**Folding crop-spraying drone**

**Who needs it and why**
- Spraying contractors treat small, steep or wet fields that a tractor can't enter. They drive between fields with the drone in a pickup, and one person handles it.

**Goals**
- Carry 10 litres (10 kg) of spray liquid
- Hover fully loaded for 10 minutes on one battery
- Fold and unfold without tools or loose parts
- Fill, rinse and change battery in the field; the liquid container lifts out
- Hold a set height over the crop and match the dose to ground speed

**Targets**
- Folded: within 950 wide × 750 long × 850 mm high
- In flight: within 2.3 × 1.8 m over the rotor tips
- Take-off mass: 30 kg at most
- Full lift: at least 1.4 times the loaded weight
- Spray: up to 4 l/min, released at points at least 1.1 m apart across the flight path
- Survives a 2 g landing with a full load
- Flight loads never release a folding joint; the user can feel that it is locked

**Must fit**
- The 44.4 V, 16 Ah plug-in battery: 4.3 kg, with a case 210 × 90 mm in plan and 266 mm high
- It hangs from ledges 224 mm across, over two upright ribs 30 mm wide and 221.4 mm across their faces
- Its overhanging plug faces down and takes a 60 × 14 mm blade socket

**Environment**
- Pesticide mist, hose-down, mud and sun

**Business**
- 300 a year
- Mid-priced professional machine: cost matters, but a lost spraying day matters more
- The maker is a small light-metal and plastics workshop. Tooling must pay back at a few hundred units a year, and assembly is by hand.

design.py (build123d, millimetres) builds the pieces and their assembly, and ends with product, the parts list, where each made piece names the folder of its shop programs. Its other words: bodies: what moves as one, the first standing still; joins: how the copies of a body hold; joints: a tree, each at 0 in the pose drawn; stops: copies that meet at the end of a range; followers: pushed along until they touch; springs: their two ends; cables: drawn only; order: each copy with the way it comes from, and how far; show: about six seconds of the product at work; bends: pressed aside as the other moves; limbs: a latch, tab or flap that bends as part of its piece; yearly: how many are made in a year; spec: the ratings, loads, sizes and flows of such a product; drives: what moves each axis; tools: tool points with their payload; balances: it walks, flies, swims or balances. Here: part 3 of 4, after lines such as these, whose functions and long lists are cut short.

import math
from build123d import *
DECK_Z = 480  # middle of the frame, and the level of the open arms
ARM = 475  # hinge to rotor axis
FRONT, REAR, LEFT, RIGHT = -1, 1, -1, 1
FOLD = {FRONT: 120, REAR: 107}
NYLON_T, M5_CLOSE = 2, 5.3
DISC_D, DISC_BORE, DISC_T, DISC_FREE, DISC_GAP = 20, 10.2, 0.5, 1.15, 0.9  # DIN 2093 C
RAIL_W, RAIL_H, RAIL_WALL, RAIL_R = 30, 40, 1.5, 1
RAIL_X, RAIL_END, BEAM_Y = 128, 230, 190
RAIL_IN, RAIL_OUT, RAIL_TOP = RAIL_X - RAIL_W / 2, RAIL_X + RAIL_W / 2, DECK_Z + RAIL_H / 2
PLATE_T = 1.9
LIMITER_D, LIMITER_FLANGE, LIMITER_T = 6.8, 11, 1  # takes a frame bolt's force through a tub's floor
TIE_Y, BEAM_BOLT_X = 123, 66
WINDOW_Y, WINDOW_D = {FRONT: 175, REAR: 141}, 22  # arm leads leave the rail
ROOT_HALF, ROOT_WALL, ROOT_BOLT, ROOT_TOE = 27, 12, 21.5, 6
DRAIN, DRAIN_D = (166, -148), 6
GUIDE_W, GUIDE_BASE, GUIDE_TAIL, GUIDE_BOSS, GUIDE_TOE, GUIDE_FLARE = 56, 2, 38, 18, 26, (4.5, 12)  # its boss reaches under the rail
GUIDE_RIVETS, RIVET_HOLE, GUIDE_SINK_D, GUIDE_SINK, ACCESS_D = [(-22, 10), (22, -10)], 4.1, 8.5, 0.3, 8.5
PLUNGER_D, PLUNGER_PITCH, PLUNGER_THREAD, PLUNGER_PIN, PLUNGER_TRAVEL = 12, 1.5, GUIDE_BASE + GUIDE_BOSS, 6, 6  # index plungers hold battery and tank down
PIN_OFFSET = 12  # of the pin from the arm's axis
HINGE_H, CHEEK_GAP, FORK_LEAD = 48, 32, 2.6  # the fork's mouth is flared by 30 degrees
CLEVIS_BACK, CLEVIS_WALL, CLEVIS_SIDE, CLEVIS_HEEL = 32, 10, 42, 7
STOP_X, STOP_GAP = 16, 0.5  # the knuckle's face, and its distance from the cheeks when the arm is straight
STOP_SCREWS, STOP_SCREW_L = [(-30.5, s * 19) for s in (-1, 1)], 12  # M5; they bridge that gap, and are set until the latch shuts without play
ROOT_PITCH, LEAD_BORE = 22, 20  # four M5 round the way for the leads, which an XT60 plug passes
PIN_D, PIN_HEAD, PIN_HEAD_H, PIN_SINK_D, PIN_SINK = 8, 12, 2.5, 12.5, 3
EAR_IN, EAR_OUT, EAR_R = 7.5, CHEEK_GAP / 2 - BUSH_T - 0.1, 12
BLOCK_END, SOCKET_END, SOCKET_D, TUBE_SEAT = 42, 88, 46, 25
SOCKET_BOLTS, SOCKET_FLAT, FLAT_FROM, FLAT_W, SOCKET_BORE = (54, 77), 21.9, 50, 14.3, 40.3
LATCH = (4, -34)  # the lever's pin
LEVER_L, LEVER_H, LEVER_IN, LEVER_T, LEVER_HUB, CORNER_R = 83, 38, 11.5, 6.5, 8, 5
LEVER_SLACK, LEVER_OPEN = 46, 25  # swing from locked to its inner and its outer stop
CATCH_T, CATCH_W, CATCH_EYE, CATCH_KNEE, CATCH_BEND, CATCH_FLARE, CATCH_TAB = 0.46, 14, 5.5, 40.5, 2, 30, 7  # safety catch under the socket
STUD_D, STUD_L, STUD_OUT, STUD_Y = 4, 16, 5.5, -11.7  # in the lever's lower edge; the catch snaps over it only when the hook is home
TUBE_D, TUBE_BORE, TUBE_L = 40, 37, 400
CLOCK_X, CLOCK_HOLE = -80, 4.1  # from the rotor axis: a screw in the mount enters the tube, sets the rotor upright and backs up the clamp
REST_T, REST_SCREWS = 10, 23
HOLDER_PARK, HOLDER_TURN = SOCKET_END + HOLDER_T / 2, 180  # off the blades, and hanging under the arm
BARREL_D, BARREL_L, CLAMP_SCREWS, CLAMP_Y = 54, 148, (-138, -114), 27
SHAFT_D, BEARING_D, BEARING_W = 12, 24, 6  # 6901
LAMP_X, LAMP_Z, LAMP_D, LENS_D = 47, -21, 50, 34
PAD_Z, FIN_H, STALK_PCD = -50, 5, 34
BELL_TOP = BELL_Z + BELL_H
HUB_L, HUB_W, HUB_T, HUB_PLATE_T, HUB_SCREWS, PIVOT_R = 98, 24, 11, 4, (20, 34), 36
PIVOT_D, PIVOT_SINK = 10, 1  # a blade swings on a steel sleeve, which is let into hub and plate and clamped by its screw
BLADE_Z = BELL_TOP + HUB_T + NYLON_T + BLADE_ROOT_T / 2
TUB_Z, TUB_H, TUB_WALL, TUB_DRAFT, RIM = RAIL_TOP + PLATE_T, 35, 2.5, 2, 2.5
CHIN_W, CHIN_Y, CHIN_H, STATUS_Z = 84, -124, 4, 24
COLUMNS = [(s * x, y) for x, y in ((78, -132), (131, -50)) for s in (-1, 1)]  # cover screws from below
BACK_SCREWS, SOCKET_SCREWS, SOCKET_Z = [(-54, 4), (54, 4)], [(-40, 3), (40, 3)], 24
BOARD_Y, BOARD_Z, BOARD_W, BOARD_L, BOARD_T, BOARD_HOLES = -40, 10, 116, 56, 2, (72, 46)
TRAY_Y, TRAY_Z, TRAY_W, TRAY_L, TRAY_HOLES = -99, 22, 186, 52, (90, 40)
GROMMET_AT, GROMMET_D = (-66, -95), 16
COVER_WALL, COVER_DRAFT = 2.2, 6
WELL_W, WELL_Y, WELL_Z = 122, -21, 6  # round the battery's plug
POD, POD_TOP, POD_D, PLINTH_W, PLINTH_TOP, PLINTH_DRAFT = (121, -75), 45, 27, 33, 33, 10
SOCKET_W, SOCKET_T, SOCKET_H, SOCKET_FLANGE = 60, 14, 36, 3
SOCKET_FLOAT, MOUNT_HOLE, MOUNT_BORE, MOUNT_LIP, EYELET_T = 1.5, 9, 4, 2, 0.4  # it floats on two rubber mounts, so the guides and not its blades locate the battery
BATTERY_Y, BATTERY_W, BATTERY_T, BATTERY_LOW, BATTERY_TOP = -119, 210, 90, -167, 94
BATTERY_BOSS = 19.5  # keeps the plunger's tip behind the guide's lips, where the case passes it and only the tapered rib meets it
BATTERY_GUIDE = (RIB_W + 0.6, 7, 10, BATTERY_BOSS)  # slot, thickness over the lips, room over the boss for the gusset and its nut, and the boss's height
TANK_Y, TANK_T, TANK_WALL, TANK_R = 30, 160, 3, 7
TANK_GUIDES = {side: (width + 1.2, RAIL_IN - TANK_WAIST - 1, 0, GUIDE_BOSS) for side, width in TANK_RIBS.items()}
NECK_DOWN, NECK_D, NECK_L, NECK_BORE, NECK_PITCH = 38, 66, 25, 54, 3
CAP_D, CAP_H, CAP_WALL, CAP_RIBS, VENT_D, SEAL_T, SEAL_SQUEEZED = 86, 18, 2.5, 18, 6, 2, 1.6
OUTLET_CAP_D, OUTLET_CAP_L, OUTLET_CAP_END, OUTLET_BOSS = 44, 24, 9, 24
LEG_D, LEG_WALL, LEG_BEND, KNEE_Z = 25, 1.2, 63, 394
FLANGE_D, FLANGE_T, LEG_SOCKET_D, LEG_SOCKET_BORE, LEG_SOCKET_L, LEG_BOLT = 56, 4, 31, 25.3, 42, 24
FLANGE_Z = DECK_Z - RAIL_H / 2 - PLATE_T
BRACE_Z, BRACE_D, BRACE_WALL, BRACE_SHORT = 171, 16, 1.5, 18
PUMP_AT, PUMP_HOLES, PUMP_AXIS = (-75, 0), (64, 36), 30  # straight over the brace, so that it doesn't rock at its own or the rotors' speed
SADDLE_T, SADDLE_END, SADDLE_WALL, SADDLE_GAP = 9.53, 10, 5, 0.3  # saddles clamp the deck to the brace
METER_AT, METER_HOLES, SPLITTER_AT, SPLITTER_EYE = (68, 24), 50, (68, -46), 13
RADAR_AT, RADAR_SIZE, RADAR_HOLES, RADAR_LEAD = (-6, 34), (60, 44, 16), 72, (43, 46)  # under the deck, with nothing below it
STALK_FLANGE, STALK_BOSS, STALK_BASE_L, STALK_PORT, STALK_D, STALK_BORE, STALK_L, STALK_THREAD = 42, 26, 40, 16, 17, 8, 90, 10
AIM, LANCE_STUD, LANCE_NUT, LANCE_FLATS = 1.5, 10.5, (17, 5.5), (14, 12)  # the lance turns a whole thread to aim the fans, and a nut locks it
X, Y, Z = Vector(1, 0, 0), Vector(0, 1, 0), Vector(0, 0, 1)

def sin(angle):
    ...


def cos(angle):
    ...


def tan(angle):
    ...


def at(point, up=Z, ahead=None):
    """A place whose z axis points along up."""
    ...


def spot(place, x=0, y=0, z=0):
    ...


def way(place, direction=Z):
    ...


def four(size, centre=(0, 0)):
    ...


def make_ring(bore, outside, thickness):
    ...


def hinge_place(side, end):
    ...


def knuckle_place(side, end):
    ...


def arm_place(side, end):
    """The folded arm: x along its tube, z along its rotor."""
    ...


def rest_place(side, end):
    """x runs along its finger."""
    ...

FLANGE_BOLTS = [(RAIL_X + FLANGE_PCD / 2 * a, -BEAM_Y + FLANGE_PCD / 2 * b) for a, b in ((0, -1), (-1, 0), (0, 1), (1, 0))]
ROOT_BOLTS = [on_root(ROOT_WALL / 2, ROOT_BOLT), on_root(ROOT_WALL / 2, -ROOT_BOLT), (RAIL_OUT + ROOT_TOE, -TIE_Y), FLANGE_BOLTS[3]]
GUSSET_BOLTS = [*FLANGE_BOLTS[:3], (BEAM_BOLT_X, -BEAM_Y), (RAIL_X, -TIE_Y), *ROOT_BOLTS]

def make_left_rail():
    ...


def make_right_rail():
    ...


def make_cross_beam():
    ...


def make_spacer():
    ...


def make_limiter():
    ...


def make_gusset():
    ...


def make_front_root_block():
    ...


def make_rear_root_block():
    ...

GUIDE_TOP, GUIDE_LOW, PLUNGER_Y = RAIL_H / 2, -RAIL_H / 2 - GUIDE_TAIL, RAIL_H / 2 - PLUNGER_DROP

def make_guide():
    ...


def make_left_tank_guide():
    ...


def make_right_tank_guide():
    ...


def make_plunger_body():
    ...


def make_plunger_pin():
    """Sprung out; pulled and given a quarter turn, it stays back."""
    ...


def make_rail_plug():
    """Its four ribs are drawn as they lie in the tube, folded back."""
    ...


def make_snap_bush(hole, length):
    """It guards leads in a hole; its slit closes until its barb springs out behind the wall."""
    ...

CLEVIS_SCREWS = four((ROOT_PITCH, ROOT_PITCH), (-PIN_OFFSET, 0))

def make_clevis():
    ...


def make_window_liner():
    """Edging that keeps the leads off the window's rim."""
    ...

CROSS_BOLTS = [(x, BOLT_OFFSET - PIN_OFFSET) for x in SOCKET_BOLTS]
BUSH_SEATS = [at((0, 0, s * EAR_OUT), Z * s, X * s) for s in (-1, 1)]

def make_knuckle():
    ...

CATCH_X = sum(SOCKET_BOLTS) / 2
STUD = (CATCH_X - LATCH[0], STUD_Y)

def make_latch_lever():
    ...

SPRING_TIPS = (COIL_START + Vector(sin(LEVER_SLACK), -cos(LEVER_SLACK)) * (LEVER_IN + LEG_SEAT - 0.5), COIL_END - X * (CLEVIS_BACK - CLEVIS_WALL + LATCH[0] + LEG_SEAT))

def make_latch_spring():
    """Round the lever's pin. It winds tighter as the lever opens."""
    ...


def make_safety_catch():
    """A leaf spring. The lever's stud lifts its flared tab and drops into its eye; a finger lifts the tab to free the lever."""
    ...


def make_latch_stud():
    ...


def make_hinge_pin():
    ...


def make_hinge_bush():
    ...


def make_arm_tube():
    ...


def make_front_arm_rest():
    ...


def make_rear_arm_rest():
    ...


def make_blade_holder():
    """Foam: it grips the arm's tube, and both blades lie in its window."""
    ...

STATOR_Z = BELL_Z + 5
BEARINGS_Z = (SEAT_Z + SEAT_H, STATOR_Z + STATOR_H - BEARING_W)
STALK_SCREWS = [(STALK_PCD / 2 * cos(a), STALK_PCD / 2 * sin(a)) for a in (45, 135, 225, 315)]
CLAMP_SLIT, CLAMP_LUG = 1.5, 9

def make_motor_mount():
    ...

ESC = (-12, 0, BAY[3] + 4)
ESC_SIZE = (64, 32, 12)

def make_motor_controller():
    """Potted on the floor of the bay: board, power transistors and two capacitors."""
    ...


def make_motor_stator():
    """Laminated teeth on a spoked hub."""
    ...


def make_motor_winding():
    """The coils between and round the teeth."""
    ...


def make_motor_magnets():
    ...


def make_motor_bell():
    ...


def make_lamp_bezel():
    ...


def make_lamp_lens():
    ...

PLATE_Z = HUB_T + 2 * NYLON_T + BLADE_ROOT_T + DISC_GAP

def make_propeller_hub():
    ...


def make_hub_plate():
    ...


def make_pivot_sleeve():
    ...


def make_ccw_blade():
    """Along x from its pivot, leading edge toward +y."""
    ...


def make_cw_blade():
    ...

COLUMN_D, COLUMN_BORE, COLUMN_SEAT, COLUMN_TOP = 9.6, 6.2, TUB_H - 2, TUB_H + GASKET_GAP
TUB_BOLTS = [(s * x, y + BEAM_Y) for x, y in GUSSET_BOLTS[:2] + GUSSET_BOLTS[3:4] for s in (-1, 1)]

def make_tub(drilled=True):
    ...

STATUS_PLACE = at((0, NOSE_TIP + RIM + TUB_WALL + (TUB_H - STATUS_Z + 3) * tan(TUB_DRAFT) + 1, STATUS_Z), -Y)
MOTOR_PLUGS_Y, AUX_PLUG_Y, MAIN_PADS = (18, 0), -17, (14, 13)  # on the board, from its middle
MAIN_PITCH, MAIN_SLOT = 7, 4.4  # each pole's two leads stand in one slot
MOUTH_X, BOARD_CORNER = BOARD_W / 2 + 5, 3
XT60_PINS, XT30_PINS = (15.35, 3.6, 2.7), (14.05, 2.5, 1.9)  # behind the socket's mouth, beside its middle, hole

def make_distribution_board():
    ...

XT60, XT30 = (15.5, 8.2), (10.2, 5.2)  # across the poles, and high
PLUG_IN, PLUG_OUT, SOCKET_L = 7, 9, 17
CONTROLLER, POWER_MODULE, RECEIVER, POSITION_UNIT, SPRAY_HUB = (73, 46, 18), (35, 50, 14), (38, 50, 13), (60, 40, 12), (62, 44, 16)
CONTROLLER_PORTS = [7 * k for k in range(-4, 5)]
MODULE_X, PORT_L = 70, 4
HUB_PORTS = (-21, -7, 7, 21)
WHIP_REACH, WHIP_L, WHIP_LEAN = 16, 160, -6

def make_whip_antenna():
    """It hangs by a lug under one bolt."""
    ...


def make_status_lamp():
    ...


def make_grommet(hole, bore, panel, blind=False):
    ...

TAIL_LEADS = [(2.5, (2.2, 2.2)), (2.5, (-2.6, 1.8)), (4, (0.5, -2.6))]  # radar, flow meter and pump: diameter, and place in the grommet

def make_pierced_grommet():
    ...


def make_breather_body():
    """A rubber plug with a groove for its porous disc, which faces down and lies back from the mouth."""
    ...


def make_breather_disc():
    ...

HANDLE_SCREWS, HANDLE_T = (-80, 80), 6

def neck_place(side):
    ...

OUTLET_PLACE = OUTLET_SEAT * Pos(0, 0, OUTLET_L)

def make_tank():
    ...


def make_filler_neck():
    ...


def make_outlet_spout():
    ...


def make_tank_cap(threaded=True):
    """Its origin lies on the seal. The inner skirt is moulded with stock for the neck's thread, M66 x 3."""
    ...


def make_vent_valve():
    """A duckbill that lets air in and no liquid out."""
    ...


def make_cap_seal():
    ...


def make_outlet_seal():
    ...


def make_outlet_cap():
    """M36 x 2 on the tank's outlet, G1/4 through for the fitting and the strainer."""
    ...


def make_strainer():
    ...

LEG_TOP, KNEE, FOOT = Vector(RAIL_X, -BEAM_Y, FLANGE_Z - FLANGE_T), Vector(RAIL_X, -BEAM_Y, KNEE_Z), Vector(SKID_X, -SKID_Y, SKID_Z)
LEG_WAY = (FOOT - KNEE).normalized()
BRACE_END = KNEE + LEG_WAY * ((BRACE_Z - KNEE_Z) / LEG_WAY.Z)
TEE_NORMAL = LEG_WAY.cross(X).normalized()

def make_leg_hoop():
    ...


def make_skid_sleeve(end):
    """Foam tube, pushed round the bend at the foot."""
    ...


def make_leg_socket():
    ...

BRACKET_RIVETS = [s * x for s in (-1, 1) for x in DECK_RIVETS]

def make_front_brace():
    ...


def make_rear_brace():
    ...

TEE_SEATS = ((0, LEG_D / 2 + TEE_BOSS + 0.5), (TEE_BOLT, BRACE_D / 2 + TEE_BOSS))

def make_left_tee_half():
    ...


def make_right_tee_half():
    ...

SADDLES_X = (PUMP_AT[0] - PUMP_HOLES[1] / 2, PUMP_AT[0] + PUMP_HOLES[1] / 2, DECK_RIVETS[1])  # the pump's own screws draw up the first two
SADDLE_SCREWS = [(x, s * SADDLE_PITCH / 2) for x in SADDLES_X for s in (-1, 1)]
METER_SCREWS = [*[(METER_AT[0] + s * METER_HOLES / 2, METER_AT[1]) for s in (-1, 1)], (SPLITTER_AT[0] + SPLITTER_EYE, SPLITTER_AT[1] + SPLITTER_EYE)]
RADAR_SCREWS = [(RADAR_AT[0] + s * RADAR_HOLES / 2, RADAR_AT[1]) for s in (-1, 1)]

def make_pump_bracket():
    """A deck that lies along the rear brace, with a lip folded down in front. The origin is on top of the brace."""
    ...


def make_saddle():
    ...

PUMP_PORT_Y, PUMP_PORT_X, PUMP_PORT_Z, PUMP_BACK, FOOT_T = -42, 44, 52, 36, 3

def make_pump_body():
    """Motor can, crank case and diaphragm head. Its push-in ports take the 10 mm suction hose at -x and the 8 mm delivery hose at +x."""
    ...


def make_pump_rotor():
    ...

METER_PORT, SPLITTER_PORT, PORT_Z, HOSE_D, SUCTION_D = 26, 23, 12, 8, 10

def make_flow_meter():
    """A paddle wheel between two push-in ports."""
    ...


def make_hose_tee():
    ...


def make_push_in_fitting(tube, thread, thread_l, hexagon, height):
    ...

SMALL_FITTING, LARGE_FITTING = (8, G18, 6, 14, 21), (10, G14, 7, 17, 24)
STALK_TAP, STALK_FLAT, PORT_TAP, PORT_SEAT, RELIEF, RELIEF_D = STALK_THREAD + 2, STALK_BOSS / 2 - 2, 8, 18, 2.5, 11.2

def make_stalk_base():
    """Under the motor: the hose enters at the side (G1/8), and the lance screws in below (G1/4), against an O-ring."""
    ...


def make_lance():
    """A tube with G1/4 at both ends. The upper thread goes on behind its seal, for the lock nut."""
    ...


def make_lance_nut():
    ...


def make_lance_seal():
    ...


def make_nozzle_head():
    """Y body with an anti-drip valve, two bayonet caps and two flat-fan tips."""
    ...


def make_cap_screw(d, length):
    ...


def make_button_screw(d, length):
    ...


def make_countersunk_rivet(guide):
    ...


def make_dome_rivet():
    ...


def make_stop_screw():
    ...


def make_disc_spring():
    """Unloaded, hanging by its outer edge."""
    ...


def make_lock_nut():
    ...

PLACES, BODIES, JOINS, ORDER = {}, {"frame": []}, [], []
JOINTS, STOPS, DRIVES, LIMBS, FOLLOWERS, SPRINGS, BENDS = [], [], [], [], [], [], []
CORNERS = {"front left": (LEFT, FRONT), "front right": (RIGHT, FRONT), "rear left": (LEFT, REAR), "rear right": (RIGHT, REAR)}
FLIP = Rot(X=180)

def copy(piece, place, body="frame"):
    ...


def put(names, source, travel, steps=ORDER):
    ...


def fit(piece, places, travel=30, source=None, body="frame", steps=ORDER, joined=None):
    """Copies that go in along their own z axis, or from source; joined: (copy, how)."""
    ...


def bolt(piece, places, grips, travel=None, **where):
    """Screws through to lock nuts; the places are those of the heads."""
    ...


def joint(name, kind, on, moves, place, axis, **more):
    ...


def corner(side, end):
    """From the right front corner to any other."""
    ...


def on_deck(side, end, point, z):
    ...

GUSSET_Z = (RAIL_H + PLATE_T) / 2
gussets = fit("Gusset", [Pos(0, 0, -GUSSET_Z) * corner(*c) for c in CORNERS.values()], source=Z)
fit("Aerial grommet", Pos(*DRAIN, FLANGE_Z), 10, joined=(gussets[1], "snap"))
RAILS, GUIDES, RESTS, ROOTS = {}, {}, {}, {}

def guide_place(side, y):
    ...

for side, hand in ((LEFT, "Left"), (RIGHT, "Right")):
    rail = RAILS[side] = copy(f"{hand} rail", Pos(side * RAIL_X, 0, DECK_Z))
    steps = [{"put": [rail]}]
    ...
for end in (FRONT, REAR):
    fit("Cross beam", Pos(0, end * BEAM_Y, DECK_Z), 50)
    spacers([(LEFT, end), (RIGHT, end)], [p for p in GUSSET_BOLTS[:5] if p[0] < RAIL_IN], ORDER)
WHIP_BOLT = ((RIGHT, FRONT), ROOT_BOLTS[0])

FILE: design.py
WHIP_PLACE = Pos(*ROOT_BOLTS[0], FLANGE_Z) * Rot(Z=125)


def frame_bolts(corners, points, top):
    """Each is the shortest that shows a thread beyond its nut."""
    grips = [(on_deck(*c, p, top), top - FLANGE_Z + FLANGE_T * (p in FLANGE_BOLTS) + 2 * ((c, p) == WHIP_BOLT)) for c in corners for p in points]
    for length in (50, 55, 60):
        if chosen := [(place, grip) for place, grip in grips if length - 11 < grip <= length - 6]:
            bolt(f"Cap screw M4x{length}", *map(list, zip(*chosen)))


for side, end in CORNERS.values():
    ROOTS[side, end] = fit("Front root block" if end == FRONT else "Rear root block", corner(side, end), 50, X * side)
    fit("Gusset", Pos(0, 0, GUSSET_Z) * corner(side, end), source=Z)
    frame_bolts([(side, end)], [GUSSET_BOLTS[4], *ROOT_BOLTS[1:3]], TUB_Z)
    if (side, end) == WHIP_BOLT[0]:
        fit("Whip antenna", WHIP_PLACE, source=-Z)
    frame_bolts([(side, end)], ROOT_BOLTS[:1], TUB_Z)
    fit("Leg socket", Pos(side * RAIL_X, end * BEAM_Y, FLANGE_Z), source=-Z)
    frame_bolts([(side, end)], FLANGE_BOLTS[2:], TUB_Z)
for side, hand in ((LEFT, "Left"), (RIGHT, "Right")):
    for y, name, rivet, (_, thickness, *_) in ((BATTERY_Y, "Guide", "Countersunk rivet", BATTERY_GUIDE), (TANK_Y, f"{hand} tank guide", "Long rivet", TANK_GUIDES[side])):
        GUIDES[side, y] = fit(name, guide_place(side, y))
        fit(rivet, [guide_place(side, y) * Pos(*p, thickness - GUIDE_SINK) for p in GUIDE_RIVETS], 20, joined=(RAILS[side], "stake"))
NOSE, TAIL = Pos(0, -BEAM_Y, TUB_Z), Pos(0, BEAM_Y, TUB_Z) * Rot(Z=180)
TUBS = fit("Tub", [NOSE, TAIL])
fit("Limiter", [place * Pos(*p, TUB_WALL) for place in (NOSE, TAIL) for p in TUB_BOLTS], 45)
frame_bolts(CORNERS.values(), [*GUSSET_BOLTS[:2], GUSSET_BOLTS[3]], TUB_Z + TUB_WALL + LIMITER_T)

# Landing gear
HOOPS = {}
for side in (LEFT, RIGHT):
    place = Rot(Z=180 * (side == LEFT))
    hoop = copy("Leg hoop", place)
    sleeves = [{"put": [copy(name, place)], "along": hoop} for name in ("Skid sleeve A", "Skid sleeve B")]
    JOINS.extend([step["put"][0], hoop, "press"] for step in sleeves)
    ORDER.append({"group": hoop + " with sleeves", "steps": [{"put": [hoop]}, *sleeves]})
    put([f"@{hoop} with sleeves"], -Z, 50)
    bolt("Button screw M4x40", [at((side * (RAIL_X + LEG_SOCKET_D / 2), end * BEAM_Y, FLANGE_Z - LEG_BOLT), X * side) for end in (FRONT, REAR)], [LEG_SOCKET_D] * 2)
    HOOPS[side] = hoop
for end, name in ((FRONT, "Front brace"), (REAR, "Rear brace")):
    normal = Vector(0, end * abs(TEE_NORMAL.Y), abs(TEE_NORMAL.Z))
    brace = fit(name, Pos(0, -end * BRACE_END.Y, BRACE_Z), 40, normal)
    for side in (LEFT, RIGHT):
        tee = at((side * BRACE_END.X, -end * BRACE_END.Y, BRACE_Z), normal, X * -side)
        for half in (tee, tee * FLIP):
            fit("Right tee half" if way(half, Y).Z < 0 else "Left tee half", half, 20)
        for (x, seat), screw in zip(TEE_SEATS, ("Button screw M4x40", "Button screw M4x30")):
            bolt(screw, [tee * Pos(x, 0, seat)], [2 * seat])

# Pump and tank
BRACKET = Pos(0, -BRACE_END.Y, BRACE_Z + BRACE_D / 2)
deck = fit("Pump bracket", BRACKET)
fit("Dome rivet", [BRACKET * Pos(x, 0, PLATE_T) for x in BRACKET_RIVETS], 14, joined=(brace, "stake"))
fit("Aerial grommet", BRACKET * Pos(*RADAR_LEAD), 10, joined=(deck, "snap"))
RADAR = BRACKET * Pos(*RADAR_AT) * FLIP
fit("Radar", RADAR)
bolt("Button screw M4x12", [BRACKET * Pos(*p, -FOOT_T) * FLIP for p in RADAR_SCREWS], [PLATE_T + FOOT_T] * 2, 30)
fit("Saddle", [BRACKET * at((x - SADDLE_T / 2, 0, -BRACE_D / 2), X, Y) for x in SADDLES_X], source=-Z)
fit("Button screw M4x12", [BRACKET * Pos(*p, PLATE_T) for p in SADDLE_SCREWS[4:]])
PUMP, METER, SPLITTER = (BRACKET * Pos(*p, PLATE_T) * Rot(Z=turn) for p, turn in ((PUMP_AT, 90), (METER_AT, 0), (SPLITTER_AT, 0)))
PUMP_SHAFT = PUMP * at((0, 32, PUMP_AXIS), -Y)
pump = [copy("Pump body", PUMP), copy("Pump rotor", PUMP_SHAFT, "pump rotor")]
put(pump, Z, 40)
joint("pump", "hinge", "frame", "pump rotor", PUMP_SHAFT, Z)
DRIVES.append({"joint": "pump", "by": pump, "rated": 0.2, "peak": 0.4, "speed": 3000 * 6, "brake": False})
fit("Cap screw M4x16", [BRACKET * Pos(*p, PLATE_T + FOOT_T) for p in SADDLE_SCREWS[:4]], 70)
fit("Flow meter", METER)
fit("Hose tee", SPLITTER)  # pushed onto its hose from the meter before it is bolted down
bolt("Button screw M4x12", [BRACKET * Pos(*p, PLATE_T + FOOT_T) for p in METER_SCREWS], [PLATE_T + FOOT_T] * len(METER_SCREWS), 70)


def hold_down(name, side, y, boss_h=GUIDE_BOSS):
    """An index plunger in a guide's boss."""
    place = guide_place(side, y) * Pos(0, PLUNGER_Y, -boss_h) * FLIP
    unit = [copy("Plunger body", place), copy("Plunger pin", place, name)]
    put(unit, X * side, 35)
    joint(name, "slide", "frame", name, place, Z, range=[0, PLUNGER_TRAVEL], holds_by=unit)


TANK = Pos(0, TANK_Y, RAIL_TOP)
tank, steps = copy("Tank", TANK), []
steps.append({"put": [tank]})
fit("Outlet spout", TANK * OUTLET_PLACE, steps=steps, joined=(tank, "weld"))
for side in (LEFT, RIGHT):
    fit("Filler neck", TANK * neck_place(side) * Pos(0, 0, NECK_L), steps=steps, joined=(tank, "weld"))
OUTLET = TANK * OUTLET_PLACE * Pos(0, 0, SEAL_SQUEEZED)
outlet, parts = copy("Outlet cap", OUTLET), []
parts.append({"put": [outlet]})
fit("Outlet seal", TANK * OUTLET_PLACE, source=-way(OUTLET), steps=parts)
fit("Strainer", OUTLET * FLIP, steps=parts)
fit("Hose fitting 10", OUTLET * Pos(0, 0, OUTLET_CAP_END + 6), steps=parts)
steps += [{"group": "outlet", "steps": parts}, {"put": ["@outlet"], "from": way(OUTLET), "travel": 50}]
for side in (LEFT, RIGHT):
    seat = TANK * neck_place(side) * Pos(0, 0, NECK_L + SEAL_SQUEEZED)
    cap, parts = copy("Tank cap", seat), []
    parts.append({"put": [cap]})
    fit("Cap seal", seat * Pos(0, 0, -SEAL_SQUEEZED), source=-way(seat), steps=parts)
    fit("Vent valve", seat, 15, steps=parts, joined=(cap, "snap"))
    steps += [{"group": f"{cap} with seal", "steps": parts}, {"put": [f"@{cap} with seal"], "from": way(seat), "travel": 30}]
ORDER.append({"group": "tank", "steps": steps})
put(["@tank"], Z, 370)
JOINS += [[tank, rail, "rests"] for rail in RAILS.values()]  # it lifts out once the arms are open, the suction hose is pulled and both plungers are drawn back
hold_down("left tank lock", LEFT, TANK_Y)
hold_down("right tank lock", RIGHT, TANK_Y)

HOLDER_AT = {"front left": 200, "front right": 280, "rear left": 205, "rear right": 255}
HOLDER_LEAN = {"front left": -22, "front right": 28, "rear left": 12, "rear right": -22}
BLADE_SWING = {"front left": (-7, 0), "front right": (11, 13), "rear left": (-1, 5), "rear right": (-5, -3)}
BLADE_GATHER = {"front left": (-7, 0), "front right": (6, 11), "rear left": (-1, 5), "rear right": (-5, -3)}
ARMS, TUBES = {}, {}
FINGER_ROOTS = {FRONT: (-43, 10.7, 18.5, 3.9), REAR: (-60, 16.2, 26, 3.1)}  # along the finger, its underside, its middle, and how far it bends
UNLATCH, BLADE_STOP = LEVER_SLACK + LEVER_OPEN, 123  # a blade meets its hub so far from straight


def build_rotor(name, motor, tube, steps):
    arm, rotor = f"{name} arm", f"{name} rotor"
    fixed = [("Motor mount", Pos()), ("Motor controller", Pos(*ESC)), ("Motor stator", Pos(0, 0, STATOR_Z)), ("Motor winding", Pos(0, 0, STATOR_Z)),
             *[("Motor bearing", Pos(0, 0, z)) for z in BEARINGS_Z], ("Lamp bezel", at((LAMP_X, 0, LAMP_Z), X)), ("Lamp lens", at((LAMP_X + 5, 0, LAMP_Z), X))]
    unit = [copy(piece, motor * place, arm) for piece, place in fixed]
    spindle = motor * Rot(Z=90)
    bell, magnets = copy("Motor bell", spindle, rotor), copy("Motor magnets", motor * Pos(0, 0, STATOR_Z), rotor)
    put([*unit, bell, magnets], way(motor, X), 110, steps)
    fit("Button screw M4x12", motor * Pos(CLOCK_X, 0, BARREL_D / 2), body=arm, steps=steps)
    fit("Cap screw M4x16", [motor * Pos(x, s * CLAMP_Y, CLAMP_LUG) for x in CLAMP_SCREWS for s in (-1, 1)], 30, body=arm, steps=steps)
    JOINS.append([unit[0], tube, "clamp"])
    JOINS.extend([[magnets, bell, "glue"], *[[unit[a], unit[b], "glue"] for a, b in ((1, 0), (2, 0), (3, 2), (6, 0), (7, 6))]])  # potted or bonded by the unit's maker
    DRIVES.append({"joint": rotor, "by": [unit[2], bell], "rated": 2.5, "peak": 5, "speed": 4000 * 6, "brake": False})
    return spindle * Pos(0, 0, BELL_TOP)


def build_propeller(name, hub, ccw, steps):
    """Its blades go through the holder's window. It is sold complete, with its bolts set and locked; here it is built aside from its parts."""
    rotor, swings, parts = f"{name} rotor", BLADE_SWING[name], []
    spread = {f"{name} blade {letter}": 90 + s * swing for s, letter, swing in zip((-1, 1), "AB", swings)}
    fit("Propeller hub", hub, body=rotor, steps=parts)
    pivots = [hub * Pos(s * PIVOT_R) for s in (-1, 1)]
    fit("Pivot sleeve", [p * Pos(0, 0, HUB_T - PIVOT_SINK) for p in pivots], body=rotor, steps=parts)
    fit("Nylon washer M10", [p * Pos(0, 0, HUB_T) for p in pivots], body=rotor, steps=parts)
    for s, pivot, blade, swing in zip((-1, 1), pivots, spread, swings):
        leaf = fit("CCW blade" if ccw else "CW blade", pivot * Pos(0, 0, BLADE_Z - BELL_TOP) * Rot(Z=90 + swing), body=blade, steps=parts)
        washer = fit("Nylon washer M10", pivot * Pos(0, 0, PLATE_Z - DISC_GAP - NYLON_T), body=rotor, steps=parts)
        fit("Disc spring", pivot * Pos(0, 0, PLATE_Z), body=rotor, steps=parts)
        joint(blade, "hinge", rotor, blade, pivot, Z * -s, range=[spread[blade] - BLADE_STOP, spread[blade] + BLADE_STOP], holds_by=[washer, leaf],
              after={**freed(name), **{other: angle for other, angle in spread.items() if other != blade}})
    fit("Hub plate", hub * Pos(0, 0, PLATE_Z), body=rotor, steps=parts)
    fit("Cap screw M6x25", [p * Pos(0, 0, PLATE_Z + HUB_PLATE_T) for p in pivots], body=rotor, steps=parts)
    steps += [{"group": f"{name} propeller", "steps": parts}, {"put": [f"@{name} propeller"], "path": [way(hub) * 3, way(hub * Rot(Z=sum(swings) / 2), -Y) * 200, way(hub) * 80]}]
    fit("Cap screw M3x8", [hub * Pos(*p, 3) for p in four(HUB_SCREWS)], body=rotor, steps=steps)
    return spread


def opened(name):
    """Both arms of that side stand out."""
    return {f"{other} {part}": angle for other, (side, end) in CORNERS.items() if side == CORNERS[name][0] for part, angle in (("latch", UNLATCH), ("arm", FOLD[end]))}


def freed(name):
    return {**opened(name), f"{name} holder.slide": HOLDER_AT[name] - HOLDER_PARK, f"{name} holder.turn": HOLDER_TURN}


def gathered(name):
    """The blades' turn that lets the holder slide off their tips."""
    return {f"{name} blade {letter}": s * (now - then) for s, letter, now, then in zip((-1, 1), "AB", BLADE_SWING[name], BLADE_GATHER[name])}


def build_nozzle(arm, pad, steps):
    where = dict(body=arm, steps=steps)
    fit("Stalk base", pad, source=-way(pad), **where)
    fit("Cap screw M3x10", [pad * Pos(*p, -FLANGE_T) * FLIP for p in STALK_SCREWS], 40, **where)
    fit("Hose fitting 8", pad * at((-STALK_FLAT, 0, -STALK_PORT), -X), 10, **where)
    parts = [{"put": [copy("Lance", pad * Pos(0, 0, -STALK_BASE_L), arm)]}]
    fit("Lance nut", pad * Pos(0, 0, -STALK_BASE_L - LANCE_NUT[1]), 20, body=arm, steps=parts)
    fit("Lance seal", pad * Pos(0, 0, RELIEF / 2 - STALK_BASE_L), 20, body=arm, steps=parts)  # greased, and slipped over the thread into its neck
    steps += [{"group": f"{arm} lance", "steps": parts}, {"put": [f"@{arm} lance"], "from": -way(pad), "travel": 30}]
    fit("Lance seal", pad * Pos(0, 0, -STALK_BASE_L - STALK_L - RELIEF / 2), source=-way(pad), **where)
    fit("Nozzle head", pad * Pos(0, 0, -STALK_BASE_L - STALK_L), source=-way(pad), **where)


def pin(place, upward):
    """A hinge pin goes in from above, and its screw from below."""
    top = place * (Rot() if upward else FLIP)
    fit("Hinge pin", top * Pos(0, 0, HINGE_H / 2 - PIN_SINK), 50)
    fit("Washer M5", top * FLIP * Pos(0, 0, HINGE_H / 2 - PIN_SINK), 10)
    fit("Button screw M5x10", top * FLIP * Pos(0, 0, HINGE_H / 2 - PIN_SINK + 1), 14)

for name, (side, end) in CORNERS.items():
    hinge, knuckle, place, arm, steps = hinge_place(side, end), knuckle_place(side, end), arm_place(side, end), f"{name} arm", []
    upward, where = way(hinge).Z > 0, dict(body=arm, steps=steps)
    clevis = fit("Clevis", hinge, source=way(hinge, X))
    fit("Lead bush", hinge * at((CLEVIS_WALL - CLEVIS_BACK, -PIN_OFFSET, 0), X, Y), 50, joined=(ROOTS[side, end], "snap"))
    fit("Cap screw M5x20", [hinge * at((CLEVIS_WALL - CLEVIS_BACK, *p), X) for p in CLEVIS_SCREWS], 50)
    block = fit("Knuckle", knuckle, **where)
    for ear in (knuckle, knuckle * FLIP):
        fit("Hinge bush", ear * Pos(0, 0, EAR_OUT), 10, joined=(block, "press"), **where)
    fit("Window liner", knuckle, 80, way(knuckle, X), joined=(block, "glue"), **where)
    stops = fit("Stop screw", [knuckle * at((STOP_X - STOP_GAP + STOP_SCREW_L, *p), X) for p in STOP_SCREWS], 80, **where)
    tube = fit("Arm tube", knuckle * Pos(TUBE_SEAT, -PIN_OFFSET), 70, way(knuckle, X), joined=(block, "glue"), **where)
    down = way(hinge, -Z if upward else Z)
    catch = fit("Safety catch", at(spot(knuckle, CATCH_X, -PIN_OFFSET) + down * SOCKET_FLAT, down, way(knuckle, -Y).cross(down)), 10, **where)
    bolt("Cap screw M4x50", [at(spot(knuckle, *p) - down * SOCKET_FLAT, -down) for p in CROSS_BOLTS], [2 * SOCKET_FLAT + CATCH_T] * 2, **where)
    motor = place * Pos(ARM)
    hub = build_rotor(name, motor, tube, steps)
    if end == REAR:
        build_nozzle(arm, motor * Pos(0, 0, PAD_Z), steps)
    seat = place * Rot(X=HOLDER_LEAN[name]) * at((HOLDER_AT[name], 0, 0), X, Y)
    holder, slide = copy("Blade holder", seat, f"{name} holder"), HOLDER_AT[name] - HOLDER_PARK
    put([holder], way(seat, Y), 60, steps)
    spread = build_propeller(name, hub, side * end > 0, steps)
    ORDER.append({"group": arm, "steps": steps})
    put([f"@{arm}"], way(knuckle, -Y), 70)
    pin(hinge, upward)
    latch = hinge * Pos(*LATCH)
    slack, parts = latch * Rot(Z=LEVER_SLACK), []
    lever = copy("Latch lever", slack, f"{name} latch")
    parts.append({"put": [lever]})
    for lug in BUSH_SEATS:
        fit("Hinge bush", slack * lug, 10, body=f"{name} latch", steps=parts, joined=(lever, "press"))
    stud = fit("Latch stud", at(spot(slack, *STUD) + down * (LEVER_H / 2 + STUD_OUT), down, way(slack, X)), 20, body=f"{name} latch", steps=parts, joined=(lever, "press"))
    spring = fit("Latch spring", latch, 30, way(slack, Y), steps=parts)
    ORDER.append({"group": f"{name} latch", "steps": parts})
    put([f"@{name} latch"], way(hinge, X), 50)
    pin(latch, upward)
    SPRINGS.append({"copy": spring, "from": ["frame", spot(latch, *SPRING_TIPS[1])], "to": [f"{name} latch", spot(latch, *SPRING_TIPS[0])]})
    BENDS.append([catch, stud])
    rest = RESTS[side, end]
    joint(f"{name} latch", "hinge", "frame", f"{name} latch", latch, -Z, range=[0, UNLATCH])
    joint(arm, "hinge", "frame", arm, hinge, -Z, range=[0, FOLD[end]], after={f"{name} latch": UNLATCH}, holds_by=[rest, tube])
    joint(f"{name} holder", "turn-slide", arm, f"{name} holder", seat, -Z, range={"slide": [0, slide], "turn": [0, HOLDER_TURN]},
          after={**opened(name), **gathered(name), f"{name} holder.slide": slide}, holds_by=[holder, tube])
    joint(f"{name} rotor", "hinge", arm, f"{name} rotor", motor, Z * side * end, after={**freed(name), **spread})
    STOPS += [{"joint": f"{name} latch", "at": a, "between": [lever, clevis]} for a in (0, UNLATCH)]
    STOPS += [{"joint": arm, "at": FOLD[end], "between": [stops[0], clevis]}, {"joint": arm, "at": 0, "between": [tube, rest]}]
    root, low, high, lift = FINGER_ROOTS[end]
    LIMBS.append({"name": f"{name} catch", "of": rest, "box": [[root, low, -REST_T], [40, 40, REST_T]],
                  "at": spot(rest_place(side, end), root, high), "axis": way(rest_place(side, end)), "range": [0, lift]})
    FOLLOWERS.append({"joint": f"{name} catch", "between": [f"{name} catch", tube], "toward": -1})
    ARMS[name], TUBES[name] = spread, tube

# Nose and tail
for tub, place, names in zip(TUBS, (NOSE, TAIL), (["Breather body", "Breather disc"], ["Pierced grommet"])):
    unit = [copy(name, place * Pos(*GROMMET_AT)) for name in names]
    put(unit, Z, 30)
    JOINS.append([unit[0], tub, "snap"])
    fit("Status lamp", place * STATUS_PLACE, 10, -way(place * STATUS_PLACE), joined=(tub, "glue"))
BOARD = NOSE * Pos(0, BOARD_Y, BOARD_Z)
board, steps = copy("Distribution board", BOARD), []
steps.append({"put": [board]})
OUTLETS = {(side, y): BOARD * at((side * MOUTH_X, y, BOARD_T + size[1] / 2), X * side, Y) for side in (LEFT, RIGHT)
           for y, size in (*[(y, XT60) for y in MOTOR_PLUGS_Y], (AUX_PLUG_Y, XT30))}
SOCKETS = {key: fit("Auxiliary socket" if key[1] == AUX_PLUG_Y else "Motor socket", place, source=Z, steps=steps, joined=(board, "solder")) for key, place in OUTLETS.items()}
ORDER.append({"group": "board", "steps": steps})
put(["@board"], Z, 50)
fit("Tapping screw 2.9x9.5", [BOARD * Pos(*p, BOARD_T) for p in four(BOARD_HOLES)])
for key, place in OUTLETS.items():
    fit("Auxiliary plug" if key[1] == AUX_PLUG_Y else "Motor plug", place, 10, joined=(SOCKETS[key], "press"))  # its sprung pins hold it
BATTERY_SOCKET = NOSE * Pos(0, SOCKET_SCREWS[0][1], SOCKET_Z)
socket, mounts = copy("Battery socket", BATTERY_SOCKET), [NOSE * Pos(*p, SOCKET_Z) for p in SOCKET_SCREWS]
steps = [{"put": [socket]}]
fit("Socket mount", mounts, 10, steps=steps, joined=(socket, "snap"))
fit("Mount eyelet", [mount * Pos(0, 0, SOCKET_FLANGE + MOUNT_LIP) for mount in mounts], 10, steps=steps)
fit("Mount eyelet", [mount * Pos(0, 0, -MOUNT_LIP) * FLIP for mount in mounts], 10, steps=steps)
ORDER.append({"group": "battery socket", "steps": steps})
put(["@battery socket"], Z, 40)
fit("Tapping screw 2.9x16", [mount * Pos(0, 0, SOCKET_FLANGE + MOUNT_LIP + EYELET_T) for mount in mounts])
for tub, place in zip(TUBS, (NOSE, TAIL)):
    for side in (LEFT, RIGHT):
        seal = copy("Collar seal", place * Pos(side * RAIL_X))
        ORDER.append({"put": [seal], "in_place": "poured"})
        JOINS.append([seal, tub, "glue"])
TRAY = NOSE * Pos(0, TRAY_Y, TRAY_Z)
tray, steps = copy("Tray", TRAY), []
steps.append({"put": [tray]})
MODULES = {"Flight controller": TRAY * Pos(0, 0, PLATE_T), "Power module": TRAY * Pos(-MODULE_X, 0, PLATE_T), "Receiver": TRAY * Pos(MODULE_X, 0, PLATE_T), "Position unit": TRAY * Rot(Y=180)}
for name, place in MODULES.items():  # each sits on double-sided foam tape, which isn't drawn
    fit(name, place, steps=steps, joined=(tray, "glue"))
ORDER.append({"group": "tray", "steps": steps})
put(["@tray"], Z, 50)
fit("Tapping screw 2.9x13", [TRAY * Pos(*p, PLATE_T) for p in four(TRAY_HOLES)])
HUB = TAIL * Pos(0, BOARD_Y, BOARD_Z)
fit("Spray hub", HUB)
fit("Tapping screw 2.9x9.5", [HUB * Pos(*p, BOARD_T) for p in four(BOARD_HOLES)])
fit("Cover gasket", [place * Pos(0, 0, TUB_H) for place in (NOSE, TAIL)])
cover, steps = copy("Nose cover", NOSE * Pos(0, 0, COLUMN_TOP)), []
steps.append({"put": [cover]})
ANTENNAS = [NOSE * Pos(side * POD[0], POD[1], COLUMN_TOP + POD_TOP - COVER_WALL) for side in (LEFT, RIGHT)]
fit("Satellite antenna", ANTENNAS, 50, -Z, steps=steps, joined=(cover, "glue"))
ORDER.append({"group": "nose cover", "steps": steps})
put(["@nose cover"], Z, 40)
fit("Socket gasket", NOSE * Pos(0, SOCKET_SCREWS[0][1], COLUMN_TOP + WELL_Z), joined=(cover, "glue"))
fit("Tail cover", TAIL * Pos(0, 0, COLUMN_TOP))
fit("Tapping screw 2.9x13", [place * Pos(*p, COLUMN_SEAT) * FLIP for place in (NOSE, TAIL) for p in COLUMNS], 50)
fit("Tapping screw 2.9x13", [place * Pos(*p, COLUMN_TOP + WELL_Z) for place in (NOSE, TAIL) for p in BACK_SCREWS])

# Battery
BATTERY = Pos(0, BATTERY_Y, RAIL_TOP)
battery = [copy("Battery", BATTERY), copy("Battery handle", BATTERY * Pos(0, 0, BATTERY_TOP))]
put(battery, Z, 280)
fit("Button screw M4x12", [BATTERY * Pos(x, 0, BATTERY_TOP + HANDLE_T) for x in HANDLE_SCREWS])
JOINS += [[battery[0], GUIDES[side, BATTERY_Y], "rests"] for side in (LEFT, RIGHT)]
hold_down("battery lock", RIGHT, BATTERY_Y, BATTERY_BOSS)


# ---- Cables and hoses
# Supply rails
#   44.4 V, 75 A in a loaded hover, 220 A peak: battery (its own switch, fuse and protection) > 300 A blade socket > two 8 AWG leads for each pole > distribution board
#     > four XT60 > a 12 AWG pair through each hinge, 55 A peak > motor controller > three phase leads > winding; the controller feeds its lamp
#     > 5 A fuse > left XT30, 1 A > power module;  > 5 A fuse > right XT30, 3 A > a pair through the right rail > spray hub > pump
#   5 V, 5 A: power module > flight controller > receiver, position unit and nose lamp
#   12 V, 2 A: spray hub > radar, flow meter and tail lamp
# Signals: flight controller > throttle lead to each motor controller, and CAN through the left rail to the spray hub;
#   coaxial leads from the position unit to both antennas, and from the receiver to the whip. The radio's stop switch cuts all four throttles.

CABLES = []
MAIN_D, POWER_D, PHASE_D, SIGNAL_D, WIRE_D, COAX_D, BEND = 6.5, 4.4, 3, 2.5, 2.2, 1.6, 3.4
RED, DARK, HOSE = "red rubber", "black rubber", "#2a2b2d rubber"
STACK, WRAP, CHANNEL = (POWER_D + SIGNAL_D) / 2, 15, 6.2


def rounded(body, points, d):
    """Stations along straight runs whose corners are bent to BEND diameters."""
    legs = [b - a for a, b in zip(points, points[1:])]
    stations = [[body, points[0], legs[0].normalized()]]
    for corner, into, out in zip(points[1:], legs, legs[1:]):
        angle, axis, into = into.get_angle(out), into.cross(out).normalized(), into.normalized()
        radius, steps = BEND * d, math.ceil(angle / 46)
        centre = corner - into * radius * tan(angle / 2) + axis.cross(into) * radius
        for k in range(steps + 1):
            ahead = into.rotate(Axis((0, 0, 0), axis), angle * k / steps)
            point = centre - axis.cross(ahead) * radius
            if (point - stations[-1][1]).dot(ahead) > 0.5:
                stations.append([body, point, ahead])
    return [*stations, [body, points[-1], legs[-1].normalized()]]


def cable(d, finish, *stretches):
    """Each stretch is a body, then the corners of the way on it."""
    CABLES.append({"d": d, "finish": finish, "through": [station for body, *points in stretches for station in rounded(body, points, d)]})


def within(place, *points):
    return [spot(place, *p) for p in points]


PORT_Y, PORT_HIGH = TRAY_Y + CONTROLLER[1] / 2 + PORT_L, TRAY_Z + PLATE_T + CONTROLLER[2] / 2
PLUG_X, PLUG_HIGH = MOUTH_X + PLUG_OUT, BOARD_Z + BOARD_T + XT60[1] / 2
ESC_TOP = ESC[2] + ESC_SIZE[2]

for pole, finish in ((1, RED), (-1, DARK)):
    for s in (-1, 1):
        x, y, z = pole * MAIN_PADS[0] + s * MAIN_PITCH / 2, BOARD_Y + MAIN_PADS[1], SOCKET_Z + 11
        cable(MAIN_D, finish, ("frame", *within(NOSE, (x, SOCKET_SCREWS[0][1] - SOCKET_T / 2, z), (x, y, z), (x, y, BOARD_Z + BOARD_T))))

for name, (side, end) in CORNERS.items():
    hinge, knuckle, motor = hinge_place(side, end), knuckle_place(side, end), arm_place(side, end) * Pos(ARM)
    up = 1 if way(hinge).Z > 0 else -1
    for level, d in ((1, POWER_D), (0, SIGNAL_D), (-1, POWER_D)):  # plus, throttle and minus, in black
        h = level * STACK
        x, y = (RAIL_X + 3 + h * cos(55), h * sin(55) - 2) if end == FRONT else (RAIL_X - CHANNEL, h)  # in the collar
        if level:
            row = BOARD_Y + MOTOR_PLUGS_Y[end == FRONT] + level * side * XT60_PINS[1]
            start = [(PLUG_X, row, PLUG_HIGH), (PLUG_X + (30 if end == FRONT else 18), row, PLUG_HIGH), (x, y, PLUG_HIGH + 2 + level * side * 2)]
        else:
            port, row = CONTROLLER_PORTS[-1 - (end == REAR)], PORT_Y + (12 if end == FRONT else 17)
            start = [(port, PORT_Y, PORT_HIGH), (port, row, PORT_HIGH), (PLUG_X + (38 if end == FRONT else 28), row, PORT_HIGH), (x, y, PORT_HIGH)]
        points = [*within(NOSE, *[(side * p[0], *p[1:]) for p in start]), Vector(side * x, y - BEAM_Y, DECK_Z + h)]
        if end == REAR:
            points.append(Vector(side * x, TIE_Y + 9, DECK_Z + h))
        h *= up
        points += within(hinge, (-CLEVIS_BACK - 34, -PIN_OFFSET, h), (-CLEVIS_BACK + 8, -PIN_OFFSET, h), (-14, -WRAP, h), (-4, -WRAP, h))
        beside, across = -PIN_OFFSET - 8, level * 5
        cable(d, DARK, ("frame", *points),
              (f"{name} arm", *within(knuckle, (4, -WRAP, h), (TUBE_SEAT, -WRAP, h), (SOCKET_BOLTS[0] - 8, beside, h), (SOCKET_END + 20, beside, h)),
               *within(motor, (-110, across, -6), (-39, across, -6), (-39, across, ESC_TOP))))
    for k, finish in enumerate((RED, "yellow rubber", "blue rubber")):
        cable(PHASE_D, finish, (f"{name} arm", *within(motor, (-31, (k - 1) * (PHASE_D + 0.1), ESC_TOP), (-31, (k - 1) * (PHASE_D + 0.1), STATOR_Z - 3))))
    cable(COAX_D, DARK, (f"{name} arm", *within(motor, (12, 0, ESC_TOP), (12, 0, LAMP_Z + 3), (LAMP_X, 0, LAMP_Z + 3))))

# Nose
AUX_Y, AUX_Z, MODULE_Y = BOARD_Y + AUX_PLUG_Y, BOARD_Z + BOARD_T + XT30[1] / 2, TRAY_Y + POWER_MODULE[1] / 2 + PORT_L
POWER_Z, RECEIVER_Z, UNDER_Z = TRAY_Z + PLATE_T + POWER_MODULE[2] / 2, TRAY_Z + PLATE_T + RECEIVER[2] / 2, TRAY_Z - POSITION_UNIT[2] / 2
UNDER_Y, OVER_Z, LAMP_Y = TRAY_Y + POSITION_UNIT[1] / 2 + PORT_L, 47, spot(STATUS_PLACE, z=-3).Y
HUB_Z, HUB_IN, HUB_OUT = BOARD_Z + SPRAY_HUB[2] / 2, BOARD_Y + SPRAY_HUB[1] / 2 + PORT_L, BOARD_Y - SPRAY_HUB[1] / 2 - PORT_L


def to_tail(side, x, start, high):
    """From the nose along the outer side of a rail, under the rear arm's leads, up to the spray hub."""
    lane, collar = side * (RAIL_X + x), side * (RAIL_X + x - 5)
    return [*within(NOSE, *start, (collar, 5.5, start[-1][2])), Vector(collar, 5.5 - BEAM_Y, DECK_Z), Vector(lane, 18 - BEAM_Y, DECK_Z), Vector(lane, TIE_Y - 22, DECK_Z),
            Vector(lane, TIE_Y + 2, DECK_Z - 12), Vector(lane, BEAM_Y - 20, DECK_Z - 12), Vector(collar, BEAM_Y, DECK_Z - 12),
            *within(TAIL, (-collar, 0, high), (-side * 70, -5, high), (-side * 14, -5, high), (-side * 14, HUB_IN, high))]


for pole, finish in ((1, RED), (-1, DARK)):
    y, x, z = AUX_Y + pole * XT30_PINS[1], -MODULE_X - 9, POWER_Z + pole * 1.2
    cable(WIRE_D, finish, ("frame", *within(NOSE, (-PLUG_X, y, AUX_Z), (x - 18, y, AUX_Z), (x - 18, y, z), (x, y, z), (x, MODULE_Y, z))))
    y = AUX_Y - pole * XT30_PINS[1]
    cable(WIRE_D, finish, ("frame", *to_tail(RIGHT, 6.4 + pole * 1.2, [(PLUG_X, y, AUX_Z), (PLUG_X + 20, y, AUX_Z), (PLUG_X + 34, y + 30, 26)], HUB_Z + pole * 1.2)))
cable(SIGNAL_D, DARK, ("frame", *to_tail(LEFT, 6.4, [(CONTROLLER_PORTS[2], PORT_Y, PORT_HIGH), (CONTROLLER_PORTS[2], PORT_Y + 24, PORT_HIGH), (-90, PORT_Y + 24, PORT_HIGH + 4)], HUB_Z)))
for port, x, z in ((CONTROLLER_PORTS[3], 9 - MODULE_X, POWER_Z), (CONTROLLER_PORTS[6], MODULE_X - 9, RECEIVER_Z)):
    cable(SIGNAL_D, DARK, ("frame", *within(NOSE, (x, MODULE_Y, z), (x, PORT_Y + 32, z - 3), (port, PORT_Y + 32, PORT_HIGH), (port, PORT_Y, PORT_HIGH))))
cable(SIGNAL_D, DARK, ("frame", *within(NOSE, (-10, UNDER_Y, UNDER_Z), (-10, PORT_Y + 20, UNDER_Z), (CONTROLLER_PORTS[5], PORT_Y + 20, PORT_HIGH), (CONTROLLER_PORTS[5], PORT_Y, PORT_HIGH))))
cable(COAX_D, DARK, ("frame", *within(NOSE, (0, LAMP_Y, STATUS_Z), (0, LAMP_Y, OVER_Z), (0, PORT_Y + 10, OVER_Z), (0, PORT_Y + 10, PORT_HIGH), (0, PORT_Y, PORT_HIGH))))
for side, antenna in zip((LEFT, RIGHT), ANTENNAS):
    cable(COAX_D, DARK, ("frame", *within(NOSE, (side * 20, UNDER_Y, UNDER_Z), (side * 20, UNDER_Y + 8, UNDER_Z), (side * 100, UNDER_Y + 8, 20), (side * POD[0], POD[1], 20)), spot(antenna, z=-24)))
whip = spot(WHIP_PLACE, WHIP_REACH, 0, -14)
cable(COAX_D, DARK, ("frame", *within(NOSE, (MODULE_X + 9, MODULE_Y, RECEIVER_Z), (MODULE_X + 9, MODULE_Y + 30, RECEIVER_Z), (RAIL_X + 7.5, 3, RECEIVER_Z)),
                     Vector(RAIL_X + 7.5, 3 - BEAM_Y, DECK_Z + 7.5), Vector(RAIL_OUT, 1 - WINDOW_Y[FRONT], DECK_Z + 7.5), Vector(DRAIN[0] - 12, DRAIN[1] + 4, DECK_Z + 8), Vector(DRAIN[0] - 8, DRAIN[1] + 6, DECK_Z - 10),
                     Vector(*DRAIN, DECK_Z - 14), Vector(*DRAIN, whip.Z), whip - (whip - Vector(*DRAIN, whip.Z)).normalized() * 5.5))

# Tail
cable(COAX_D, DARK, ("frame", *within(TAIL, (HUB_PORTS[3], HUB_OUT, HUB_Z), (HUB_PORTS[3], LAMP_Y + 24, HUB_Z), (0, LAMP_Y + 12, STATUS_Z), (0, LAMP_Y, STATUS_Z))))
OUTSIDE = [(-40, within(BRACKET, (*RADAR_LEAD, 110), (*RADAR_LEAD, -10), (RADAR_AT[0] + RADAR_SIZE[0] / 2 - 0.7, RADAR_LEAD[1], -10))), (-40, within(METER, (0, 0, 90), (0, 0, 2 * PORT_Z))), (-40, within(PUMP, (0, 20, 110), (0, 20, PUMP_AXIS + 24)))]
for k, (port, (d, (dx, dy)), (drop, outside)) in enumerate(zip(HUB_PORTS, TAIL_LEADS, OUTSIDE)):
    x, y = GROMMET_AT[0] + dx, GROMMET_AT[1] + dy
    cable(d, DARK, ("frame", *within(TAIL, (port, HUB_OUT, HUB_Z), (port, GROMMET_AT[1] + 4 - 4 * k, HUB_Z), (x, y, HUB_Z + 2 * k), (x, y, drop)), *outside))

# Hoses: tank > pump > flow meter > tee > up each rear leg > under the arm > nozzle
ARM_TIE_AT, LEG_TIES_AT = 295, (80, 120)  # along the arm, and down the leg from its knee. Between them the hose bows round the hinge pin's axis, so it is no tauter open than folded
# The suction hose lies in an S, which gives the 21 mm that it takes to draw it out of the tank's stop fitting
cable(SUCTION_D, HOSE, ("frame", *within(OUTLET, (0, 0, OUTLET_CAP_END + 9), (0, 0, OUTLET_CAP_END + 75)),
                        *within(PUMP, (-PUMP_PORT_X - 50, PUMP_PORT_Y, PUMP_PORT_Z), (12 - PUMP_PORT_X, PUMP_PORT_Y, PUMP_PORT_Z))))
cable(HOSE_D, HOSE, ("frame", *within(PUMP, (PUMP_PORT_X - 12, PUMP_PORT_Y, PUMP_PORT_Z), (PUMP_PORT_X + 40, PUMP_PORT_Y, PUMP_PORT_Z)), *within(METER, (0, METER_PORT + 34, PORT_Z), (0, METER_PORT - 12, PORT_Z))))
cable(HOSE_D, HOSE, ("frame", spot(METER, 0, 12 - METER_PORT, PORT_Z), spot(SPLITTER, 0, SPLITTER_PORT - 12, PORT_Z)))
for name in ("rear left", "rear right"):
    side = CORNERS[name][0]
    knee, down = (Vector(side * p.X, -p.Y, p.Z) for p in (KNEE, LEG_WAY))
    ties = [at(knee + down * along, down, down.cross(X) * (1 if down.cross(X).Y < 0 else -1)) for along in LEG_TIES_AT]
    place = arm_place(*CORNERS[name])
    arm_tie = place * at((ARM_TIE_AT, 0, 0), X, -Z)
    for piece, seat, body, on in (*[("Leg tie", tie, "frame", HOOPS[side]) for tie in ties], ("Arm tie", arm_tie, f"{name} arm", TUBES[name])):
        tie = copy(piece, seat, body)
        ORDER.append({"put": [tie], "in_place": "tied"})
        JOINS.append([tie, on, "tie"])
    on_leg, on_arm, fitting_z = (LEG_D + HOSE_D) / 2 + 0.4, (TUBE_D + HOSE_D) / 2 + 0.4, PAD_Z - STALK_PORT
    cable(HOSE_D, HOSE,
          ("frame", spot(SPLITTER, side * (SPLITTER_PORT - 12), 0, PORT_Z), spot(BRACKET, side * 128, SPLITTER_AT[1], PORT_Z + PLATE_T),
           spot(ties[1], on_leg, 0, 36), spot(ties[0], on_leg, 0, -4)),
          (f"{name} arm", *within(place, (10, 30 * side, -60), (40, 50 * side, -55), (ARM_TIE_AT - 60, 0, -56), (ARM_TIE_AT - 12, 0, -on_arm), (ARM_TIE_AT + 10, 0, -on_arm), (ARM - 80, 0, fitting_z), (ARM - STALK_FLAT - 3, 0, fitting_z))))


def copies(name, piece):
    return [place * piece for place in PLACES[name]]


if __name__ == "__main__":
    assembly = Compound(children=[
        *copies("Gusset", make_gusset()),  # Gusset
        *copies("Aerial grommet", make_grommet(DRAIN_D, 4, PLATE_T)),  # Aerial grommet
        *copies("Left rail", make_left_rail()),  # Left rail
        *copies("Right rail", make_right_rail()),  # Right rail
        *copies("Cross beam", make_cross_beam()),  # Cross beam
        *copies("Spacer", make_spacer()),  # Spacer
        *copies("Window bush", make_snap_bush(WINDOW_D, RAIL_WALL)),  # Window bush
        *copies("Front root block", make_front_root_block()),  # Front root block
        *copies("Rear root block", make_rear_root_block()),  # Rear root block
        *copies("Guide", make_guide()),  # Guide
        *copies("Left tank guide", make_left_tank_guide()),  # Left tank guide
        *copies("Right tank guide", make_right_tank_guide()),  # Right tank guide
        *copies("Countersunk rivet", make_countersunk_rivet(BATTERY_GUIDE)),  # Countersunk rivet
        *copies("Long rivet", make_countersunk_rivet(TANK_GUIDES[LEFT])),  # Long rivet
        *copies("Plunger body", make_plunger_body()),  # Plunger body
        *copies("Plunger pin", make_plunger_pin()),  # Plunger pin
        *copies("Rail plug", make_rail_plug()),  # Rail plug
        *copies("Front arm rest", make_front_arm_rest()),  # Front arm rest
        *copies("Button screw M4x12", make_button_screw(4, 12)),  # Button screw M4x12
        *copies("Rear arm rest", make_rear_arm_rest()),  # Rear arm rest
        *copies("Leg socket", make_leg_socket()),  # Leg socket
        *copies("Whip antenna", make_whip_antenna()),  # Whip antenna
        *copies("Cap screw M4x50", make_cap_screw(4, 50)),  # Cap screw M4x50
        *copies("Lock nut M4", make_lock_nut()),  # Lock nut M4
        *copies("Cap screw M4x55", make_cap_screw(4, 55)),  # Cap screw M4x55
        *copies("Tub", make_tub()),  # Tub
        *copies("Limiter", make_limiter()),  # Limiter
        *copies("Cap screw M4x60", make_cap_screw(4, 60)),  # Cap screw M4x60
        *copies("Leg hoop", make_leg_hoop()),  # Leg hoop
        *copies("Skid sleeve A", make_skid_sleeve(FRONT)),  # Skid sleeve A
        *copies("Skid sleeve B", make_skid_sleeve(REAR)),  # Skid sleeve B
        *copies("Button screw M4x40", make_button_screw(4, 40)),  # Button screw M4x40
        *copies("Front brace", make_front_brace()),  # Front brace
        *copies("Left tee half", make_left_tee_half()),  # Left tee half
        *copies("Right tee half", make_right_tee_half()),  # Right tee half
        *copies("Button screw M4x30", make_button_screw(4, 30)),  # Button screw M4x30
        *copies("Rear brace", make_rear_brace()),  # Rear brace
        *copies("Pump bracket", make_pump_bracket()),  # Pump bracket
        *copies("Dome rivet", make_dome_rivet()),  # Dome rivet
        *copies("Saddle", make_saddle()),  # Saddle
        *copies("Pump body", make_pump_body()),  # Pump body
        *copies("Pump rotor", make_pump_rotor()),  # Pump rotor
        *copies("Flow meter", make_flow_meter()),  # Flow meter
        *copies("Hose tee", make_hose_tee()),  # Hose tee
        *copies("Tank", make_tank()),  # Tank
        *copies("Outlet spout", make_outlet_spout()),  # Outlet spout
        *copies("Filler neck", make_filler_neck()),  # Filler neck
        *copies("Outlet cap", make_outlet_cap()),  # Outlet cap
        *copies("Outlet seal", make_outlet_seal()),  # Outlet seal
        *copies("Strainer", make_strainer()),  # Strainer
        *copies("Hose fitting 10", make_push_in_fitting(*LARGE_FITTING)),  # Hose fitting 10
        *copies("Cap seal", make_cap_seal()),  # Cap seal
        *copies("Tank cap", make_tank_cap()),  # Tank cap
        *copies("Vent valve", make_vent_valve()),  # Vent valve
        *copies("Clevis", make_clevis()),  # Clevis
        *copies("Lead bush", make_snap_bush(LEAD_BORE, ROOT_WALL + CLEVIS_WALL)),  # Lead bush
        *copies("Cap screw M5x20", make_cap_screw(5, 20)),  # Cap screw M5x20
        *copies("Knuckle", make_knuckle()),  # Knuckle
        *copies("Hinge bush", make_hinge_bush()),  # Hinge bush
        *copies("Window liner", make_window_liner()),  # Window liner
        *copies("Stop screw", make_stop_screw()),  # Stop screw
        *copies("Arm tube", make_arm_tube()),  # Arm tube
        *copies("Motor mount", make_motor_mount()),  # Motor mount
        *copies("Motor controller", make_motor_controller()),  # Motor controller
        *copies("Motor stator", make_motor_stator()),  # Motor stator
        *copies("Motor winding", make_motor_winding()),  # Motor winding
        *copies("Motor bearing", make_ring(SHAFT_D, BEARING_D, BEARING_W)),  # Motor bearing
        *copies("Lamp bezel", make_lamp_bezel()),  # Lamp bezel
        *copies("Lamp lens", make_lamp_lens()),  # Lamp lens
        *copies("Motor bell", make_motor_bell()),  # Motor bell
        *copies("Motor magnets", make_motor_magnets()),  # Motor magnets
        *copies("Cap screw M4x16", make_cap_screw(4, 16)),  # Cap screw M4x16
        *copies("Blade holder", make_blade_holder()),  # Blade holder
        *copies("Propeller hub", make_propeller_hub()),  # Propeller hub
        *copies("Pivot sleeve", make_pivot_sleeve()),  # Pivot sleeve
        *copies("Nylon washer M10", make_ring(10.5, 20, NYLON_T)),  # Nylon washer M10
        *copies("CCW blade", make_ccw_blade()),  # CCW blade
        *copies("Disc spring", make_disc_spring()),  # Disc spring
        *copies("Hub plate", make_hub_plate()),  # Hub plate
        *copies("Cap screw M6x25", make_cap_screw(6, 25)),  # Cap screw M6x25
        *copies("Cap screw M3x8", make_cap_screw(3, 8)),  # Cap screw M3x8
        *copies("Hinge pin", make_hinge_pin()),  # Hinge pin
        *copies("Washer M5", make_ring(5.3, 10, 1)),  # Washer M5
        *copies("Button screw M5x10", make_button_screw(5, 10)),  # Button screw M5x10
        *copies("Latch lever", make_latch_lever()),  # Latch lever
        *copies("Latch spring", make_latch_spring()),  # Latch spring
        *copies("Latch stud", make_latch_stud()),  # Latch stud
        *copies("Safety catch", make_safety_catch()),  # Safety catch
        *copies("CW blade", make_cw_blade()),  # CW blade
        *copies("Stalk base", make_stalk_base()),  # Stalk base
        *copies("Cap screw M3x10", make_cap_screw(3, 10)),  # Cap screw M3x10
        *copies("Hose fitting 8", make_push_in_fitting(*SMALL_FITTING)),  # Hose fitting 8
        *copies("Lance seal", make_lance_seal()),  # Lance seal
        *copies("Lance", make_lance()),  # Lance

        *copies("Lance nut", make_lance_nut()),  # Lance nut
        *copies("Nozzle head", make_nozzle_head()),  # Nozzle head
        *copies("Breather body", make_breather_body()),  # Breather body
        *copies("Breather disc", make_breather_disc()),  # Breather disc
        *copies("Status lamp", make_status_lamp()),  # Status lamp
        *copies("Pierced grommet", make_pierced_grommet()),  # Pierced grommet
        *copies("Distribution board", make_distribution_board()),  # Distribution board
